Subject: Tilt-top side table for our guest rooms

Hello,

We furnish small hotels in old houses. We need a round tilt-top table on a central pillar, in the English eighteenth-century manner, to stand among dark period furniture. In use it holds a lamp or a tea tray beside an armchair. Afterwards staff tip the top upright and put the table in an alcove. We expect to take 120 a year.

A 450 × 350 mm tray must stand wholly on the flat of the top, which should be 600 to 750 mm above the floor. It must carry 15 kg in the middle. A hand resting on the edge with 40 N, at any point, must neither tip the table nor lift the top. The alcoves are 750 mm wide and 480 mm deep, with a shelf 1,200 mm up. One person carries the table upstairs, so please keep it under 8 kg.

The top must lock by itself when it is let down, and then have no more than 3 mm of free play at the edge. Releasing it should take less than 15 N. Once raised, it must stay up without anything to set or prop. The floors are polished, old and uneven, and mustn't be marked. The rooms are heated, so the air is dry in winter and damp in summer.

We can pay about 700 dollars a table. It will be made in batches by a small furniture shop that also does its own brasswork. They have no hand carver, and we won't pay for moulds, patterns or dies.

Regards,
Purchasing

The designer's answer:

**What the guest room asks of the table**

1. **Loads.** The tray is 15 kg, or 147 N, and I aim for a 7 kg table, or 69 N. Each of three feet then carries (147 + 69)/3 = 72 N. A 40 N hand on the rim above one foot adds 43 N there, so I design each leg for 120 N.

2. **Top.** The tray's diagonal is 570 mm and the alcove is 750 mm wide. I choose 650 mm, which leaves a flat of 634 mm inside the rounded edge. It is 18 mm thick. A 24 mm top would add 0.332 m² × 0.006 m × 600 kg/m³ = 1.2 kg and take the table past 8 kg.

**Standing on an old floor, in a shallow alcove**

3. **Three feet.** Four feet at the same reach would resist tipping better, but they rock on an uneven floor and cost another leg. With three, the tipping line lies at half the feet's radius. For 40 N at the rim, 69a = 40(325 − a), so a is at least 119 mm and the radius at least 239 mm. Glides at 264 mm would do on the level, where the table would tip at about 46 N, but a floor that leans 1 degree would bring that down to about 40 N. So I put the rubber glides at 290 mm and the toes at 303 mm.

4. **Two feet to the wall.** The raised top then stands about 52 mm from the wall; with a single foot behind, it would stand 192 mm out. The price is a nearer tipping line behind the raised top, on the side where the wall can stop it (see the weak spots).

**Tipping the top and keeping it up**

5. **Hinge place.** A hinge at the rim would raise the top to about 1,300 mm, into the shelf. A hinge under the centre leaves no room for the column's joint unless the column stands off-centre. I put it 81 mm behind the centre and 652 mm up, so the raised top reaches 652 + 81 + 325 = 1,058 mm.

6. **Solid block.** A cage that lets the top spin would add pieces, and nobody asks for spinning. A mahogany block of 200 × 186 × 44 mm sits on the column, with two 16 mm pins cut from it along the grain. Steel pins would add two parts. Tray and top put about 50 N on each pin, and a hand on the rim adds up to 80 N. That makes 130 N, 9.25 mm out: 130 × 9.25/402 = 3 MPa, against about 75 MPa for mahogany along the grain, so wood is enough.

7. **Swing and stops.** The axis is 12 mm inside the block's upper and rear faces, and the top passes 12.2 mm from it. A square corner would stand 17 mm from the axis and jam, so that edge has a 14 mm radius. The top lands on the block when flat and meets its rear face when raised.

8. **No stay.** Raised, the top's centre of gravity is about 18 mm behind the pins: 42 N × 18 mm = 0.75 N m holds it back. The pins are 0.03 mm tight and waxed, for an estimated 1 N m more.

**Keeping a wide top flat through the seasons**

9. **Bearers.** The top's grain runs along the hinge. Two mahogany bearers, 594 mm long and 203 mm apart, cross it and carry the pivots. Five screws hold each one. Only the screw 36 mm behind the centre has a round hole; the rest have slots with 3 to 6 mm of travel, for 1% movement either way.

**Locking it down**

10. **Spring catch.** A turn-button is simpler, but it can't lock by itself. A hand on the hinge-side rim loads the catch with (40 × 244 − 42 × 81)/174 = 37 N. A brass bolt slides in a case under the top and enters a keeper in the block by 5 mm. Its stroke is 7 mm, so it withdraws 2 mm clear.

11. **Bevel and holding face.** Bevel and ramp lie 30 degrees from the closing direction. The holding face slopes 8 degrees, which leaves only 0.16 mm of clearance when home. The spring, about 0.23 N/mm, is squeezed 15 mm when fitted and 22 mm at full stroke, which gives 3.5 N and 5.1 N.

**Tying the column to block and legs**

12. **Legs.** Dowels would trust the glue alone with 120 N × 264 mm = 32 N m. Tapered sliding dovetails lock mechanically and draw tight as they seat. A steel spider under the column ties the legs together. If the glue let go, it would have to hold 120 × 264/84 = 377 N a leg.

13. **Column.** Its neck is 38 mm across. A hand on the rim gives 40 × 325 = 13 N m, or 2.4 MPa.

14. **Block joint.** A 44 mm square tenon passes through the block. Two 4 degree wedges, at its left and right, lock it like a dovetail.

**Making 120 a year**

- Wood: mahogany, for its colour and because it turns and routs cleanly. Pieces are stained and varnished, with glue faces and pins bare.
- Top: four boards edge-glued while square, then flattened, cut round and drilled on the router.
- Bearers and block: routed. Inside corners are round to suit the cutter.
- Legs: routed from plank on both faces, so there are no undercuts and no carver.
- Column: turned, then routed for tenon and sockets. The sockets open below to let the dovetail cutter in.
- Wedges: sawn 14 mm over-long and trimmed after driving.
- Catch case and bolt: milled from brass bar. A cast case would need a pattern and still need its channel milled.
- Knob: turned from brass bar.
- Keeper and thumb plate: cut from brass sheet; the keeper's ramp is milled.
- Spider: cut from 2 mm steel sheet.
- Spring: coiled from 0.5 mm wire.

**Bought:** wood screws (ten for the bearers, four for the spider, three for the catch, two for the keeper) and three self-adhesive rubber glides.

**Assembly**

1. Glue the legs and slide them up into the column.
2. Screw on the spider and stick on the glides.
3. Glue the block on the tenon, drive the wedges and trim them flush.
4. Screw the keeper into the block.
5. Fit each pin to its bearer, wax it, and push the bearers on from the sides.
6. Set the top against the bearers and screw it on.
7. Put the waxed bolt and the spring in the case, then add thumb plate and knob.
8. Screw the catch to the top.

**Check against the brief**

- Tray on the flat: met, 634 mm against a 570 mm diagonal.
- Height in use: met, 682 mm.
- 15 kg in the middle: met if the legs' grain runs the right way; with a hand on the rim as well, the leg's slimmest section sees 120 N × 146 mm/3,600 mm³ = 5 MPa. That is far below 75 MPa, but wood is much weaker across the grain, so the grain must run from column to toe. The model doesn't fix that yet.
- 40 N at the rim: met on a level floor. The tipping line is 145 mm from the column's axis, and the catch draws the centre of gravity 3 mm toward it, so the table tips at 69 × 142/180 = 54 N. At 2 degrees the centre of gravity shifts about 19 mm and the rim 24 mm, which leaves 69 × (142 − 19)/(180 + 24) = 42 N, to be tested. On a steeper floor the target is soon missed. How far the hotels' floors lean is a question for the buyer; beyond 2 degrees the base must be heavier. Catch and pins hold the top down: the holding face pushes the bolt back with 37 × tan 8° = 5.2 N, against 3.5 N of spring and about 7 N of friction (0.1 on two faces).
- Alcove: met, at 650 mm wide, at most 470 mm deep and 1,058 mm high.
- Mass: met, 7.1 kg.
- Locks by itself: to be tested. The falling top offers about 14 N at the keeper, and the spring needs 5.1 × tan 30° = 3 N plus friction. A dry, rough bolt may need a press on the rim, which would be a miss; the bevel must then be polished or the spring softened.
- Free play: met as drawn, 0.16 × 406/174 = 0.4 mm of lift and 1 mm sideways. Just under 2 mm of lift is estimated with every tolerance adverse, to be tested.
- Release: met, 5.1 N plus a little friction.
- Stays up: met by weight alone. The pins' extra grip is to be tested.
- Floors: three feet can't rock, and rubber glides keep wood off the polish. Marking is to be tested.
- Seasons: to be tested. The slotted screws allow 1% either way.
- Price: not costed; materials and hours must be summed against 700 dollars before release. The solid block, routed legs and milled catch serve it.

Weak spots, still open:

- Raised, the table tips backward on a slope of about 9 degrees, or with about 6 N at the upper rim. It belongs against a wall, which stops the top after about 52 mm. That is a lean of 3 degrees at most, from which the table settles back on its feet. On the way there a hand must stay on it. I must ask the buyer whether it will ever stand raised elsewhere; if so, it needs more weight low down.
- The pins' 0.03 mm is less than wood moves in a year, so it depends on hand fitting and may ease. The fit has to be worked out for dry and damp wood.
- A keeper set 0.3 mm low stops the bolt at 4 mm instead of 5, so the shop needs a setting gauge.

design.py (build123d, millimetres) builds the pieces and their assembly, and ends with product, the parts list, where each made piece names the folder of its shop programs. Its other words: bodies: what moves as one, the first standing still; joins: how the copies of a body hold; joints: a tree, each at 0 in the pose drawn; after: joints that move first; holds_by: the pair that keeps a setting, or hand, or load; stops: copies that meet at the end of a range; springs: their two ends; order: each copy with the way it comes from, and how far; show: about six seconds of the product at work; carries: the load of its use; yearly: how many are made in a year; spec: the ratings, loads, sizes and flows of such a product.

FILE: design.py
"""Tilt-top tripod table in mahogany, with its top raised."""
from math import ceil, cos, degrees, hypot, radians, tan

from build123d import *


# An outline is a list of corners (x, y) or (x, y, radius).
GLUE = 0.1  # glue line of a joint
PILOT = 0.7  # pilot hole over screw diameter

# Top: boards are glued edge to edge while square, and the panel is then flattened and cut as one.
# x runs along the grain, y toward the catch, z away from the underside.
TOP_D = 650
TOP_T, TOP_BOARDS = 18, 4
TOP_ROUND_UNDER = 3
TOP_ROUND_OVER = 8
PILOT_DEPTH = 15

# Block, with the two pivot pins cut on its rear edge
BLOCK_W, BLOCK_D, BLOCK_T = 200, 186, 44
BLOCK_TOP = 664
BLOCK_ROUND = 14  # the edge that the top swings over
BLOCK_EASE = 1
PIVOT_IN = 12  # axis from the block's upper and rear faces
PIVOT_HOLE_D, PIVOT_HOLE_DEPTH = 16, 16
PIN_TIGHT, PIN_END_PLAY = 0.03, 0.5  # each pin is fitted to its own bearer and waxed, so the top turns stiffly, about 1 N m
PIVOT_CLEAR = 0.2  # the top clears the block at the pins, so it beds on the block's far edge and can't bind
PIVOT_Y = BLOCK_D / 2 - PIVOT_IN
PIVOT_Z = BLOCK_TOP - PIVOT_IN
# Upright, the top is held by the tight pins and by its weight, which lies behind them.
# The table then stands on a backward slope of 9 degrees at most (15 when flat), so it is put away against a wall.
RAISED = -round(degrees(PIVOT_CLEAR / (BLOCK_T - PIVOT_IN)), 2)
FLAT = 90 + round(degrees(PIVOT_CLEAR / (BLOCK_D - PIVOT_IN)), 2)

# Bearers
BEARER_GAP, BEARER_W = 203, 26
BEARER_X = (BEARER_GAP + BEARER_W) / 2
BEARER_END, BEARER_NOSE = 297, 285
BEARER_DEEP, BEARER_MID, BEARER_THIN = 30, 26.5, 15.5
SWELL, SWELL_RAMP = 13, 18  # the bearer is deepest on both sides of the pivot
BEARER_FACE = [(-BEARER_NOSE, BEARER_THIN), (-PIVOT_Y - SWELL, BEARER_DEEP), (-PIVOT_Y + SWELL, BEARER_DEEP),
               (-PIVOT_Y + SWELL + SWELL_RAMP, BEARER_MID), (BEARER_NOSE, BEARER_THIN)]
NOSE_STEP, NOSE_HOLLOW, NOSE_TIP, NOSE_TAPER = 4, 5.2, 5, 5
BEARER_CHAMFER = 3
BEARER_SCREW_D, BEARER_HOLE_D, SCREW_SUNK = 5, 6, 0.5
SHORT, MIDDLE, LONG = 30, 35, 40  # screw lengths
BEARER_SCREWS = {260: SHORT, 107: MIDDLE, -36: LONG, -232: SHORT, -262: SHORT}
FIXED_SCREW, MOVEMENT = -36, 0.01  # the others stand in slots in place of round seats, so the top can swell or shrink by 1%

# Column: radius and height above the floor
COLUMN_FOOT, LEG_TOP, DRUM_R = 126, 210, 33
COLUMN_SHOULDER = BLOCK_TOP - BLOCK_T
TENON, TENON_D = 44, 54  # square; its corners stay as turned
TURNING = [
    (DRUM_R, COLUMN_FOOT), (DRUM_R, LEG_TOP), (35.5, LEG_TOP), (35.5, 249.5, 1.5), (30, 250.5, 0.6),  # drum
    (34.5, 253, 6), (34.5, 262.5, 6.5), (29, 265, 0.6), (29, 270.5, 1),  # torus and fillet
    (19, 274, 11), (19, 293, 8), (25.5, 295, 1), (25.5, 298, 0.6),  # cove
    (30, 299, 2.5), (30, 304, 2.5), (26.5, 304.5, 0.6),  # ring
    (36, 324, 62), (35.5, 370, 1), (34, 371.5, 0.6), (35.5, 373, 1), (30, 377, 9),  # vase
    (28.5, 521, 2), (31.5, 523, 1.5), (31.5, 526.5, 0.6), (33.5, 527, 1), (33.5, COLUMN_SHOULDER),  # shaft and collar
    (TENON_D / 2, COLUMN_SHOULDER), (TENON_D / 2, BLOCK_TOP)]
MORTISE_D, MORTISE_CORNER = 54.8, 5.2  # the router leaves round corners
MORTISE_LEAD = 1.5  # chamfer at its lower mouth
# A wedge is glued to each side of the tenon and bears on the block's end grain, in a flared housing: the three lock like a dovetail
WEDGE_W, WEDGE_HEAD, WEDGE_ROUND, WEDGE_ANGLE, HOUSING_L = 30, 5.5, 3, 4, 35
WEDGE_L, WEDGE_SPARE = 29, 14  # made longer by the spare, driven until tight, and sawn off flush

# Legs: distance from the column's axis and height above the floor
LEG_ANGLES = (-90, 30, 150)
LEG_T, LEG_FLAT = 40, 26
GLIDE_D, GLIDE_T, GLIDE_AT = 22, 5, 290  # one under each toe
LEG_SHOULDER = [(35, LEG_TOP), (38, 201, 9), (100, 183, 90)]
LEG_BACK = [(129, 151, 50), (149, 38, 56), (296, 43, 31), (303, GLIDE_T)]
LEG_BELLY = [(175, GLIDE_T, 50), (124, 38, 110), (92, 113, 75), (65, 138, 14), (47, COLUMN_FOOT, 12)]
LEG_PLAN = [(0, LEG_T / 2), (95, LEG_T / 2, 300), (175, 14.5, 300), (241, 15, 150), (278, 20, 80), (316, 16)]  # half thickness
RIDGE = [(LEG_FLAT, 229), (100, 187, 90), *LEG_BACK]  # the rounded back dies out toward the column
RIDGE_ARCH = [(0, 0.6), (11, -4.5), (22, -12)]  # its section: from the middle, above the back
DOVETAIL_W, DOVETAIL_DEEP, DOVETAIL_ANGLE, DOVETAIL_TOP = 21, 14, 14, 196
DOVETAIL_TAPER = 0.01  # each flank widens toward the foot: the leg enters loose and draws tight as it seats
TAIL_LEAD, TAIL_LEAD_L = 1, 5  # chamfers at the tail's upper end
DOVETAIL_BACK = LEG_FLAT - DOVETAIL_DEEP
DOVETAIL_NECK = DOVETAIL_W - 2 * DOVETAIL_DEEP * tan(radians(DOVETAIL_ANGLE))

# Spider, which ties the legs together under the column
SPIDER_T, SPIDER_ARM, SPIDER_HUB_D, SPIDER_AT, SPIDER_BLEND = 2, 14, 40, 38, 5
SPIDER_SCREW_D, SPIDER_SCREW_L = 3, 25

# Banjo catch: y from the line through its side lugs
CATCH_Y = 113
CASE_H, FLANGE_T, FLANGE_RIM, CASE_CHAMFER = 16, 2.5, 1.5, 1  # two heights, the rim's width, and the chamfer
CASE_FRONT, CASE_REAR = -16, 50
CASE_SIDE = [(14, CASE_FRONT, 28), (27, -1, 11), (22.5, 11, 13), (11, 19, 14), (9, CASE_REAR, 8.5)]
LUGS, LUG_D, LUG_BLEND = [(-33, 0), (33, 0), (0, 57)], 14, 1.6
CATCH_SCREW_D, CATCH_SCREW_L = 4, 16  # length
CHANNEL_H, CHANNEL_END, CHANNEL_CORNER = 14, 45, 2.6
SLIDE_PLAY, BOLT_PLAY = 0.15, 0.2  # at each side of the bolt, and between it and the top; the bolt is waxed
BOLT_W, BOLT_TIP = 13, -25
BOLT_HEEL, BOLT_TAIL, STROKE = -19.5, 35, 7
BOLT_H = CHANNEL_H - BOLT_PLAY
LEAD_ANGLE, LAND = 30, 0.5  # the bolt's bevel and the keeper's ramp, from the way the top closes
DRAW_ANGLE, BITE, TONGUE_CLEAR = 8, 4, 0.3  # the tongue's holding face slopes; this far in, it clears the keeper's bar by so much
KNOB_Y = 7
KNOB = [(8.5, 0), (8.5, 1, 0.6), (3.5, 3.5, 3), (3.5, 7, 2), (5, 8.5, 2), (5, 13, 3.5), (0, 13)]  # heights
KNOB_THREAD, KNOB_PITCH, KNOB_THREAD_L, TAPPED = 4, 0.7, 8, 10  # M4, set with thread lock
RELIEF_D, RELIEF_W = 3, 1.5
PLATE_R, PLATE_TIP, PLATE_SWEEP = 12, 6, 40  # the egg-shaped thumb plate: its two ends, and the angle of each flank
PLATE_T, PLATE_GAP = 1.5, 0.3
POST_L, POST_W, POST_Y = 14, 9, 9  # on the bolt; it runs in the case's slot, whose ends stop it
KEY_STEP, KEY_H = 1, 1.3  # the post's end is stepped in and keys the thumb plate
POST_TOP = CASE_H + PLATE_GAP - BOLT_PLAY
SPRING_D, SPRING_WIRE, SPRING_COILS, SPRING_FREE = 6, 0.5, 16, 40
SPRING_HOLE_D, SPRING_HOLE_DEPTH = 6.5, 15
SPRING_Y = BOLT_TAIL - SPRING_HOLE_DEPTH
SPRING_FITTED = CHANNEL_END - SPRING_Y
SPRING_Z = BOLT_PLAY + BOLT_H / 2

# Keeper
KEEPER_W, KEEPER_CORNER = 32, 1.6
KEEPER_H, KEEPER_BAR = 16.5, 5
KEEPER_T = 3
KEEPER_SLOT = (16, 9.5, 1)  # width, height, corner radius
KEEPER_SLOT_Y = KEEPER_H / 2 - KEEPER_BAR - KEEPER_SLOT[1] / 2
KEEPER_SCREW_X, KEEPER_SCREW_D, KEEPER_SCREW_L = 12, 2.5, 16  # length
BOLT_POCKET_DEPTH, KEEPER_PILOT_DEPTH = 7, 17


def outline(corners, close=False):
    """Straight lines between the corners, rounded where a corner has a radius."""
    radii = [c[2] if len(c) > 2 else 0 for c in corners]
    return FilletPolyline([c[:2] for c in corners], radius=radii if close else radii[1:-1], close=close)


def shape(corners, plane=Plane.XY):
    with BuildSketch(plane) as sketch:
        with BuildLine():
            outline(corners, close=True)
        make_face()
    return sketch.sketch


def both_sides(corners):
    """The corners and their mirror images about the y axis."""
    return [*corners, *((-c[0], *c[1:]) for c in reversed(corners))]


def dovetail(z, less=0):
    """Section of a socket or tail at height z; less: what comes off each flank."""
    more = (DOVETAIL_TOP - z) * DOVETAIL_TAPER - less
    back, neck = DOVETAIL_W / 2 + more, DOVETAIL_NECK / 2 + more
    return shape([(DOVETAIL_BACK, -back), (LEG_FLAT, -neck), (LEG_FLAT, neck), (DOVETAIL_BACK, back)], Plane.XY.offset(z))


def slot_travel(y):
    return ceil(2 * MOVEMENT * abs(y - FIXED_SCREW))


def screw_seat(y):
    """Height of a bearer screw's head above the underside of the top."""
    (y0, z0), (y1, z1) = next((a, b) for a, b in zip(BEARER_FACE, BEARER_FACE[1:]) if a[0] <= y <= b[0])
    return z0 + (z1 - z0) * (y - y0) / (y1 - y0) - SCREW_SUNK


def clearance_hole(d):
    return round(d * 1.1, 1)


# Places and outlines that follow from the sizes
TOP_PILOTS = [*((side * BEARER_X, y, BEARER_SCREW_D) for side in (-1, 1) for y in BEARER_SCREWS),
              *((x, CATCH_Y + y, CATCH_SCREW_D) for x, y in LUGS)]
SPIDER_HOLES = [Location(), *(Rot(0, 0, a) * Pos(SPIDER_AT, 0) for a in LEG_ANGLES)]
PIN_D = PIVOT_HOLE_D + PIN_TIGHT
PIN_END = BEARER_GAP / 2 + PIVOT_HOLE_DEPTH - PIN_END_PLAY
PIVOT_UP = PIVOT_IN + PIVOT_CLEAR
BEARER_NOSE_SIDE = [(BEARER_NOSE, BEARER_THIN - NOSE_STEP, NOSE_HOLLOW), (BEARER_END, NOSE_TIP), (BEARER_END, 0)]
BEARER_SIDE = [*BEARER_FACE, *both_sides(BEARER_NOSE_SIDE)]
BEARER_PLAN = both_sides([(BEARER_W / 2 - NOSE_TAPER, -BEARER_END), (BEARER_W / 2, -BEARER_NOSE),
                          (BEARER_W / 2, BEARER_NOSE), (BEARER_W / 2 - NOSE_TAPER, BEARER_END)])
WEDGE_SLOPE = tan(radians(WEDGE_ANGLE))
LEG_SIDE = [(LEG_FLAT, COLUMN_FOOT), (LEG_FLAT, LEG_TOP), *LEG_SHOULDER, *LEG_BACK, *LEG_BELLY]
PAST_TOE = tuple(b + (b - a) / 10 for a, b in zip(*LEG_BACK[-2:]))
CHANNEL = both_sides([(BOLT_W / 2 + SLIDE_PLAY, BOLT_TIP), (BOLT_W / 2 + SLIDE_PLAY, CHANNEL_END, CHANNEL_CORNER)])
LEAD_SLOPE, DRAW_SLOPE = tan(radians(LEAD_ANGLE)), tan(radians(DRAW_ANGLE))
TONGUE_TIP = KEEPER_BAR + TONGUE_CLEAR - BOLT_PLAY + BITE * DRAW_SLOPE
TONGUE_ROOT = TONGUE_TIP - (BOLT_HEEL - BOLT_TIP) * DRAW_SLOPE
BEVEL_H, RAMP_H = BOLT_H - TONGUE_TIP - LAND, KEEPER_BAR - LAND
BOLT_SIDE = [(BOLT_TAIL, 0), (BOLT_TAIL, BOLT_H), (BOLT_TIP + BEVEL_H * LEAD_SLOPE, BOLT_H), (BOLT_TIP, BOLT_H - BEVEL_H),
             (BOLT_TIP, TONGUE_TIP), (BOLT_HEEL, TONGUE_ROOT), (BOLT_HEEL, 0)]
KEEPER_RAMP = [(KEEPER_H / 2 - RAMP_H, KEEPER_T), (KEEPER_H / 2, KEEPER_T - RAMP_H * LEAD_SLOPE), (KEEPER_H / 2, KEEPER_T)]
KNOB_STUD = [(RELIEF_D / 2, -KNOB_THREAD_L), (KNOB_THREAD / 2, (KNOB_THREAD - RELIEF_D) / 2 - KNOB_THREAD_L),
             (KNOB_THREAD / 2, -RELIEF_W), (RELIEF_D / 2, -RELIEF_W), (RELIEF_D / 2, 0)]


def make_top():
    """The origin is the middle of its underside."""
    with BuildPart() as top:
        with BuildSketch():
            Circle(TOP_D / 2)
        extrude(amount=-TOP_T)
        fillet(top.edges().group_by(Axis.Z)[0], TOP_ROUND_OVER)
        fillet(top.edges().group_by(Axis.Z)[-1], TOP_ROUND_UNDER)
        for x, y, d in TOP_PILOTS:
            with Locations((x, y)):
                Hole(PILOT * d / 2, PILOT_DEPTH)
    return top.part


def make_bearer(side):
    """side: -1 left, 1 right. The pivot hole is in the inner face."""
    with BuildPart() as bearer:
        extrude(shape([*BEARER_FACE, *both_sides([(BEARER_END, BEARER_THIN), (BEARER_END, 0)])], Plane.YZ), BEARER_W / 2, both=True)
        chamfer([e for e in bearer.edges() if e.center().Z > BEARER_THIN / 1.5 and abs(e.center().X) > 1], BEARER_CHAMFER)
        extrude(shape(BEARER_SIDE, Plane.YZ), BEARER_W, both=True, mode=Mode.INTERSECT)
        extrude(shape(BEARER_PLAN), BEARER_DEEP, both=True, mode=Mode.INTERSECT)
        for y in BEARER_SCREWS:
            with BuildSketch(Plane((0, y, screw_seat(y) - BEARER_SCREW_D + BEARER_HOLE_D / 2))) as hole:
                if y == FIXED_SCREW:
                    Circle(BEARER_HOLE_D / 2)
                else:
                    SlotCenterToCenter(slot_travel(y), BEARER_HOLE_D, rotation=90)
            extrude(amount=-BEARER_DEEP, mode=Mode.SUBTRACT)
            extrude(hole.sketch, BEARER_HOLE_D, taper=-45, mode=Mode.SUBTRACT)
        with Locations(Plane((-side * BEARER_W / 2, -PIVOT_Y, PIVOT_UP), z_dir=(-side, 0, 0))):
            Hole(PIVOT_HOLE_D / 2, PIVOT_HOLE_DEPTH)
    return bearer.part


def make_left_bearer():
    return make_bearer(-1)


def make_right_bearer():
    return make_bearer(1)


def mortise():
    """The side grain takes the glue; the wedges press against the end grain."""
    with BuildSketch() as sketch:
        Rectangle(TENON + 2 * GLUE, TENON + 2 * GLUE)
        Circle(MORTISE_D / 2, mode=Mode.INTERSECT)
        fillet(sketch.vertices(), MORTISE_CORNER)
    return sketch.sketch


def wedge_room(length, width):
    """From the block's upper face down, between the tenon's cheek, x = 0, and a flank that leans toward it."""
    with BuildPart() as room:
        with BuildSketch():
            RectangleRounded(2 * WEDGE_HEAD, width, WEDGE_ROUND)
        extrude(amount=length / cos(radians(WEDGE_ANGLE)), dir=(-WEDGE_SLOPE, 0, -1))
        split(bisect_by=Plane.YZ)
    return room.part


def make_block():
    """The origin is the middle of its upper face; the grain runs along the pins."""
    front = Plane.XZ.offset(BLOCK_D / 2).shift_origin((0, -BLOCK_D / 2, -KEEPER_H / 2))
    with BuildPart() as block:
        Box(BLOCK_W, BLOCK_D, BLOCK_T, align=(Align.CENTER, Align.CENTER, Align.MAX))
        fillet(block.edges().filter_by(Axis.X).group_by(Axis.Z)[-1].sort_by(Axis.Y)[-1], BLOCK_ROUND)
        chamfer(block.edges().group_by(Axis.Y)[0], BLOCK_EASE)
        with Locations((0, PIVOT_Y, -PIVOT_IN)):
            Cylinder(PIN_D / 2, 2 * PIN_END, rotation=(0, 90, 0))
        ends = block.edges().group_by(Axis.X)
        chamfer(ends[0] + ends[-1], BLOCK_EASE)
        extrude(mortise(), -BLOCK_T, mode=Mode.SUBTRACT)
        chamfer(block.faces().sort_by(Axis.Z)[0].inner_wires()[0].edges(), MORTISE_LEAD)
        with PolarLocations(TENON / 2, 2):
            add(wedge_room(HOUSING_L, WEDGE_W + 2 * GLUE), mode=Mode.SUBTRACT)
        with BuildSketch(front):
            with Locations((0, KEEPER_H / 2)):
                RectangleRounded(KEEPER_W + 2 * GLUE, 2 * (KEEPER_H + GLUE), KEEPER_CORNER)
        extrude(amount=-KEEPER_T, mode=Mode.SUBTRACT)
        with BuildSketch(front), Locations((0, KEEPER_SLOT_Y)):
            RectangleRounded(*KEEPER_SLOT[:2], KEEPER_CORNER)
        extrude(amount=-BOLT_POCKET_DEPTH, mode=Mode.SUBTRACT)
        with Locations(front), GridLocations(2 * KEEPER_SCREW_X, 0, 2, 1):
            Hole(PILOT * KEEPER_SCREW_D / 2, KEEPER_PILOT_DEPTH)
    return block.part


def make_column():
    """Heights count from the floor."""
    with BuildPart() as column:
        revolve(shape([(0, COLUMN_FOOT), *TURNING, (0, BLOCK_TOP)], Plane.XZ), Axis.Z)
        with BuildSketch(Plane.XY.offset(COLUMN_SHOULDER)):
            Circle(TENON_D)
            Rectangle(TENON, TENON, mode=Mode.SUBTRACT)
        extrude(amount=BLOCK_T, mode=Mode.SUBTRACT)
        # A flat and a stopped dovetail socket for each leg
        with PolarLocations(0, len(LEG_ANGLES), LEG_ANGLES[0]):
            with Locations((LEG_FLAT, 0, LEG_TOP)):
                Box(DRUM_R, 2 * DRUM_R, LEG_TOP, align=(Align.MIN, Align.CENTER, Align.MAX), mode=Mode.SUBTRACT)
            add(socket(), mode=Mode.SUBTRACT)
        with Locations(Plane((0, 0, COLUMN_FOOT), z_dir=(0, 0, -1))):
            Hole(PILOT * SPIDER_SCREW_D / 2, SPIDER_SCREW_L)
    return column.part


def socket():
    """The room that the dovetail cutter sweeps."""
    with BuildPart() as room:
        loft([dovetail(COLUMN_FOOT), dovetail(DOVETAIL_TOP)])
        with Locations(Plane.YZ.offset(DOVETAIL_BACK) * Pos(0, DOVETAIL_TOP)):
            Cone(DOVETAIL_W / 2, DOVETAIL_NECK / 2, DOVETAIL_DEEP, align=(Align.CENTER, Align.CENTER, Align.MIN))
    return room.part


def make_wedge():
    """As driven and trimmed."""
    return wedge_room(WEDGE_L, WEDGE_W)


def tail():
    with BuildPart() as part:
        loft([dovetail(COLUMN_FOOT), dovetail(DOVETAIL_TOP - TAIL_LEAD_L), dovetail(DOVETAIL_TOP, TAIL_LEAD)], ruled=True)
        split(bisect_by=Plane.YZ.offset(DOVETAIL_BACK + GLUE))
    return part.part


def make_leg():
    """x from the column's axis, y from the floor, z through the thickness."""
    with BuildPart() as leg:
        extrude(shape(LEG_SIDE), LEG_T / 2, both=True)
        extrude(shape([*LEG_PLAN, *((c[0], -c[1], *c[2:]) for c in reversed(LEG_PLAN))], Plane.XZ), LEG_TOP, both=True, mode=Mode.INTERSECT)
        # Two arcs round the back and meet in a ridge
        with BuildLine(mode=Mode.PRIVATE) as path:
            outline([*RIDGE[:-1], PAST_TOE])
        with BuildSketch(Plane(path.wire() @ 0, (0, 0, -1), path.wire() % 0)):
            with BuildLine():
                for side in (1, -1):
                    ThreePointArc([(side * w, h) for w, h in RIDGE_ARCH])
                Polyline(both_sides([RIDGE_ARCH[-1], (RIDGE_ARCH[-1][0], 3)]))
            make_face()
        sweep(path=path.wire(), mode=Mode.SUBTRACT)
        add(tail(), rotation=(-90, 0, 0))
        with Locations(Plane((SPIDER_AT, COLUMN_FOOT, 0), z_dir=(0, -1, 0))):
            Hole(PILOT * SPIDER_SCREW_D / 2, SPIDER_SCREW_L)
    return leg.part


def spider_outline():
    with BuildSketch() as sketch:
        Circle(SPIDER_HUB_D / 2)
        for angle in LEG_ANGLES:
            with Locations(Rot(0, 0, angle) * Pos(SPIDER_AT / 2, 0)):
                SlotCenterToCenter(SPIDER_AT, SPIDER_ARM)
        fillet([v for v in sketch.vertices() if abs(hypot(v.X, v.Y) - SPIDER_HUB_D / 2) < 0.01], SPIDER_BLEND)
    return sketch.sketch


def make_spider():
    """The countersinks are in its lower face, z = 0."""
    with BuildPart() as spider:
        extrude(spider_outline(), SPIDER_T)
        with Locations(*(place * Rot(180, 0, 0) for place in SPIDER_HOLES)):
            CounterSinkHole(clearance_hole(SPIDER_SCREW_D) / 2, SPIDER_SCREW_D, counter_sink_angle=90)
    return spider.part


def flange_outline():
    with BuildSketch() as sketch:
        add(shape(both_sides(CASE_SIDE)))
        offset(amount=FLANGE_RIM + LUG_BLEND)
        with Locations(LUGS):
            Circle(LUG_D / 2 + LUG_BLEND)
        offset(amount=-LUG_BLEND)
    return sketch.sketch


def post(step=0):
    """Outline of the bolt's post, stepped in all round."""
    with BuildSketch() as sketch, Locations((0, POST_Y)):
        SlotOverall(POST_L - 2 * step, POST_W - 2 * step, rotation=90)
    return sketch.sketch


def post_slot():
    with BuildSketch() as sketch, Locations((0, POST_Y + STROKE / 2)):
        SlotOverall(POST_L + STROKE, POST_W + 2 * SLIDE_PLAY, rotation=90)
    return sketch.sketch

def make_catch_case():
    with BuildPart() as case:
        extrude(shape(both_sides(CASE_SIDE)), CASE_H)
        chamfer(case.edges().group_by(Axis.Z)[-1], CASE_CHAMFER)
        extrude(flange_outline(), FLANGE_T)
        # Channel for bolt and spring, and the slot whose ends stop the bolt
        extrude(shape(CHANNEL), CHANNEL_H, mode=Mode.SUBTRACT)
        extrude(post_slot(), CASE_H, mode=Mode.SUBTRACT)
        with Locations([(x, y, FLANGE_T) for x, y in LUGS]):
            CounterSinkHole(clearance_hole(CATCH_SCREW_D) / 2, CATCH_SCREW_D, counter_sink_angle=90)
    return case.part

def make_bolt():
    with BuildPart() as bolt:
        extrude(shape(BOLT_SIDE, Plane.YZ), BOLT_W / 2, both=True)
        extrude(post(), POST_TOP)
        extrude(post(KEY_STEP), POST_TOP + KEY_H)
        with Locations((0, KNOB_Y, POST_TOP + KEY_H)):
            Hole((KNOB_THREAD - KNOB_PITCH) / 2)
            Hole(KNOB_THREAD / 2, TAPPED)
        with Locations(Plane((0, BOLT_TAIL, BOLT_H / 2), z_dir=(0, 1, 0))):
            Hole(SPRING_HOLE_D / 2, SPRING_HOLE_DEPTH)
    return bolt.part


def plate_outline():
    sweep = cos(radians(PLATE_SWEEP))
    flank = (PLATE_R - PLATE_TIP * sweep) / (1 - sweep)
    with BuildSketch() as sketch:
        with BuildLine():
            arc = CenterArc((0, KNOB_Y), PLATE_R, 180, 180)
            for radius, angle in (flank, PLATE_SWEEP), (PLATE_TIP, 180 - 2 * PLATE_SWEEP), (flank, PLATE_SWEEP):
                arc = JernArc(arc @ 1, arc % 1, radius, angle)
        make_face()
        add(post(KEY_STEP - SLIDE_PLAY), mode=Mode.SUBTRACT)
    return sketch.sketch


def make_thumb_plate():
    """It moves with the bolt and covers the slot."""
    with BuildPart() as plate:
        extrude(plate_outline(), PLATE_T)
    return plate.part


def make_knob():
    """z = 0 is the underside of its rose, which clamps the thumb plate on the post."""
    with BuildPart() as knob:
        revolve(shape([(0, -KNOB_THREAD_L), *KNOB_STUD, *KNOB], Plane.XZ), Axis.Z)
    return knob.part


def make_spring():
    with BuildPart() as spring:
        with BuildSketch():
            Circle(SPRING_D / 2)
            Circle(SPRING_D / 2 - SPRING_WIRE, mode=Mode.SUBTRACT)
        extrude(amount=SPRING_FITTED)
    return spring.part


def keeper_outline():
    with BuildSketch() as sketch:
        RectangleRounded(KEEPER_W, KEEPER_H, KEEPER_CORNER)
        with Locations((0, KEEPER_SLOT_Y)):
            RectangleRounded(*KEEPER_SLOT, mode=Mode.SUBTRACT)
    return sketch.sketch


def make_keeper():
    with BuildPart() as keeper:
        extrude(keeper_outline(), KEEPER_T)
        extrude(shape(KEEPER_RAMP, Plane.YZ), KEEPER_SLOT[0] / 2, both=True, mode=Mode.SUBTRACT)
        with Locations((0, 0, KEEPER_T)), GridLocations(2 * KEEPER_SCREW_X, 0, 2, 1):
            CounterSinkHole(clearance_hole(KEEPER_SCREW_D) / 2, KEEPER_SCREW_D, counter_sink_angle=90)
    return keeper.part


def make_screw(d, length):
    """Slotted countersunk wood screw, bought."""
    with BuildPart() as screw:
        revolve(shape([(0, 0), (0, -length), (d / 25, -length), (d / 2, 1.2 * d - length), (d / 2, -d / 2), (d, 0)], Plane.XZ), Axis.Z)
        Box(2 * d, d / 4, d / 2, mode=Mode.SUBTRACT)
    return screw.part


def make_glide():
    """Self-adhesive rubber foot, bought."""
    with BuildPart() as glide:
        Cone(0.42 * GLIDE_D, GLIDE_D / 2, GLIDE_T, align=(Align.CENTER, Align.CENTER, Align.MAX))
    return glide.part


if __name__ == "__main__":
    top = Location((0, PIVOT_Y + PIVOT_UP, PIVOT_Z + PIVOT_Y), (90, 0, 0))
    catch = top * Pos(0, CATCH_Y)
    bolt = catch * Pos(0, 0, BOLT_PLAY)
    keeper = Location((0, KEEPER_T - BLOCK_D / 2, BLOCK_TOP - KEEPER_H / 2), (90, 0, 0))
    spider = Pos(0, 0, COLUMN_FOOT - SPIDER_T)
    leg, glide = make_leg(), make_glide()
    seats = [(top * Pos(side * BEARER_X, y, screw_seat(y)), length) for side in (-1, 1) for y, length in BEARER_SCREWS.items()]
    assembly = Compound(children=[
        Location() * make_column(),  # Column-1
        *[Rot(0, 0, a) * Rot(90, 0, 0) * leg for a in LEG_ANGLES],  # Leg
        *[Rot(0, 0, a) * Pos(GLIDE_AT, 0, GLIDE_T) * glide for a in LEG_ANGLES],  # Glide
        spider * make_spider(),  # Spider-1
        *[spider * place * Rot(180, 0, 0) * make_screw(SPIDER_SCREW_D, SPIDER_SCREW_L) for place in SPIDER_HOLES],  # Spider screw
        Pos(0, 0, BLOCK_TOP) * make_block(),  # Block-1
        *[Rot(0, 0, a) * Pos(TENON / 2, 0, BLOCK_TOP) * make_wedge() for a in (0, 180)],  # Wedge
        keeper * make_keeper(),  # Keeper-1
        *[keeper * Pos(side * KEEPER_SCREW_X, 0, KEEPER_T) * make_screw(KEEPER_SCREW_D, KEEPER_SCREW_L) for side in (-1, 1)],  # Keeper screw
        top * make_top(),  # Top-1
        top * Pos(-BEARER_X, 0) * make_left_bearer(),  # Left bearer-1
        top * Pos(BEARER_X, 0) * make_right_bearer(),  # Right bearer-1
        *[seat * make_screw(BEARER_SCREW_D, SHORT) for seat, length in seats if length == SHORT],  # Short screw
        *[seat * make_screw(BEARER_SCREW_D, MIDDLE) for seat, length in seats if length == MIDDLE],  # Middle screw
        *[seat * make_screw(BEARER_SCREW_D, LONG) for seat, length in seats if length == LONG],  # Long screw
        catch * make_catch_case(),  # Catch case-1
        bolt * make_bolt(),  # Bolt-1
        bolt * Pos(0, 0, POST_TOP) * make_thumb_plate(),  # Thumb plate-1
        bolt * Pos(0, KNOB_Y, POST_TOP + PLATE_T) * make_knob(),  # Knob-1
        catch * Location((0, SPRING_Y, SPRING_Z), (-90, 0, 0)) * make_spring(),  # Spring-1
        *[catch * Pos(x, y, FLANGE_T) * make_screw(CATCH_SCREW_D, CATCH_SCREW_L) for x, y in LUGS],  # Catch screw
    ])


def copies(name, count):
    return [f"{name}-{k + 1}" for k in range(count)]


def on_catch(y, z):
    """A point on the middle line of the catch, with the top raised."""
    return [0, PIVOT_Y + PIVOT_UP - z, PIVOT_Z + PIVOT_Y + CATCH_Y + y]


WOOD = {"material": "mahogany", "finish": "#56362c mahogany"}
BRASS = {"material": "brass C360", "finish": "blackened brass"}
TOP_SCREWS = [*copies("Short screw", 6), *copies("Middle screw", 2), *copies("Long screw", 2)]
UP, DOWN, FRONT, BACK = [0, 0, 1], [0, 0, -1], [0, -1, 0], [0, 1, 0]

product = {
    "name": "Tilt-top tripod table",
    "yearly": 120,
    "pieces": {
        "Column": {"folder": "column", **WOOD},
        "Leg": {"folder": "leg", **WOOD},
        "Block": {"folder": "block", **WOOD},
        "Wedge": {"folder": "wedge", **WOOD},
        "Top": {"folder": "top", **WOOD},
        "Left bearer": {"folder": "left_bearer", **WOOD},
        "Right bearer": {"folder": "right_bearer", **WOOD},
        "Spider": {"folder": "spider", "material": "mild steel S235", "finish": "blackened steel"},
        "Catch case": {"folder": "catch_case", **BRASS},
        "Bolt": {"folder": "bolt", **BRASS, "threads": [{"male": False, "d": KNOB_THREAD, "pitch": KNOB_PITCH, "from": [0, KNOB_Y, POST_TOP + KEY_H], "to": [0, KNOB_Y, POST_TOP + KEY_H - TAPPED]}]},
        "Knob": {"folder": "knob", **BRASS, "threads": [{"male": True, "d": KNOB_THREAD, "pitch": KNOB_PITCH, "from": [0, 0, -RELIEF_W], "to": [0, 0, -KNOB_THREAD_L]}]},
        "Thumb plate": {"folder": "thumb_plate", **BRASS, "material": "brass C260"},
        "Keeper": {"folder": "keeper", **BRASS, "material": "brass C260", "finish": "brass"},
        "Spring": {"folder": "spring", "material": "spring steel", "finish": "steel"},
        "Short screw": {"bought": f"WOOD {BEARER_SCREW_D}x{SHORT}", "finish": "blackened steel"},
        "Middle screw": {"bought": f"WOOD {BEARER_SCREW_D}x{MIDDLE}", "finish": "blackened steel"},
        "Long screw": {"bought": f"WOOD {BEARER_SCREW_D}x{LONG}", "finish": "blackened steel"},
        "Spider screw": {"bought": f"WOOD {SPIDER_SCREW_D}x{SPIDER_SCREW_L}", "finish": "blackened steel"},
        "Catch screw": {"bought": f"WOOD {CATCH_SCREW_D}x{CATCH_SCREW_L}", "finish": "brass"},
        "Keeper screw": {"bought": f"WOOD {KEEPER_SCREW_D}x{KEEPER_SCREW_L}", "finish": "brass"},
        "Glide": {"bought": f"FOOT {GLIDE_D}x{GLIDE_T}", "finish": "#9c8a5a rubber"},
    },
    "bodies": {
        "base": ["Column-1"],
        "top": ["Top-1", "Left bearer-1", "Right bearer-1", *TOP_SCREWS, "Catch case-1", "Spring-1", *copies("Catch screw", 3)],
        "bolt": ["Bolt-1", "Thumb plate-1", "Knob-1"],
    },
    "joins": [
        *([leg, "Column-1", "glue"] for leg in copies("Leg", 3)),
        *([glide, leg, "glue"] for glide, leg in zip(copies("Glide", 3), copies("Leg", 3))),
        *([wedge, other, "glue"] for wedge in copies("Wedge", 2) for other in ("Column-1", "Block-1")),
        ["Block-1", "Column-1", "glue"],
    ],
    "joints": [
        # The catch locks only the flat top; on the way down the keeper pushes the bolt back
        {"name": "tilt", "type": "hinge", "on": "base", "moves": "top", "at": [0, PIVOT_Y, PIVOT_Z], "axis": [1, 0, 0], "range": [RAISED, FLAT],
         "after": {"catch": STROKE}, "holds_by": ["Block-1", "Left bearer-1"]},
        {"name": "catch", "type": "slide", "on": "top", "moves": "bolt", "at": on_catch(KNOB_Y, SPRING_Z), "axis": UP, "range": [0, STROKE]},
    ],
    "stops": [
        {"joint": "tilt", "at": RAISED, "between": ["Top-1", "Block-1"]},
        {"joint": "tilt", "at": FLAT, "between": ["Top-1", "Block-1"]},
        {"joint": "catch", "at": 0, "between": ["Bolt-1", "Catch case-1"]},
        {"joint": "catch", "at": STROKE, "between": ["Bolt-1", "Catch case-1"]},
    ],
    "springs": [{"copy": "Spring-1", "from": ["bolt", on_catch(SPRING_Y, SPRING_Z)], "to": ["top", on_catch(CHANNEL_END, SPRING_Z)]}],
    "order": [
        {"put": ["Column-1"]},
        {"put": copies("Leg", 3), "from": DOWN, "travel": 90},
        {"put": ["Spider-1"], "from": DOWN, "travel": 130},
        {"put": copies("Spider screw", 4), "from": DOWN, "travel": 40},
        {"put": copies("Glide", 3), "from": DOWN, "travel": 10},
        {"put": ["Block-1"], "from": UP, "travel": 50},
        {"put": copies("Wedge", 2), "from": UP, "travel": 40},
        {"put": ["Keeper-1"], "from": FRONT, "travel": 10},
        {"put": copies("Keeper screw", 2), "from": FRONT, "travel": 20},
        {"put": ["Left bearer-1"], "from": [-1, 0, 0], "travel": 25},
        {"put": ["Right bearer-1"], "from": [1, 0, 0], "travel": 25},
        {"put": ["Top-1"], "from": BACK, "travel": 60},
        {"put": TOP_SCREWS, "from": FRONT, "travel": 45},
        {"group": "bolt", "steps": [{"put": ["Bolt-1"]}, {"put": ["Spring-1"], "from": UP, "travel": 20}]},
        {"group": "catch", "steps": [
            {"put": ["Catch case-1"]},
            {"put": ["@bolt"], "from": BACK, "travel": 25},
            {"put": ["Thumb plate-1"], "from": FRONT, "travel": 10},
            {"put": ["Knob-1"], "from": FRONT, "travel": 15}]},
        {"put": ["@catch"], "from": FRONT, "travel": 30},
        {"put": copies("Catch screw", 3), "from": FRONT, "travel": 25},
    ],
    "show": [
        {"move": {"tilt": 85.5}, "seconds": 1.8},
        {"move": {"tilt": 89.5, "catch": 5.3}, "seconds": 0.5},
        {"move": {"tilt": FLAT}, "seconds": 0.2},
        {"move": {"catch": 0}, "seconds": 0.4},
        {"move": {"catch": STROKE}, "seconds": 1},
        {"move": {"tilt": 0}, "seconds": 2},
        {"move": {"catch": 0}, "seconds": 0.3},
    ],
    "carries": [{"on": ["Block-1"], "newtons": 200}],
    "spec": {"size": [TOP_D, None, PIVOT_Z + PIVOT_Y + TOP_D / 2], "grams": 7100},
}
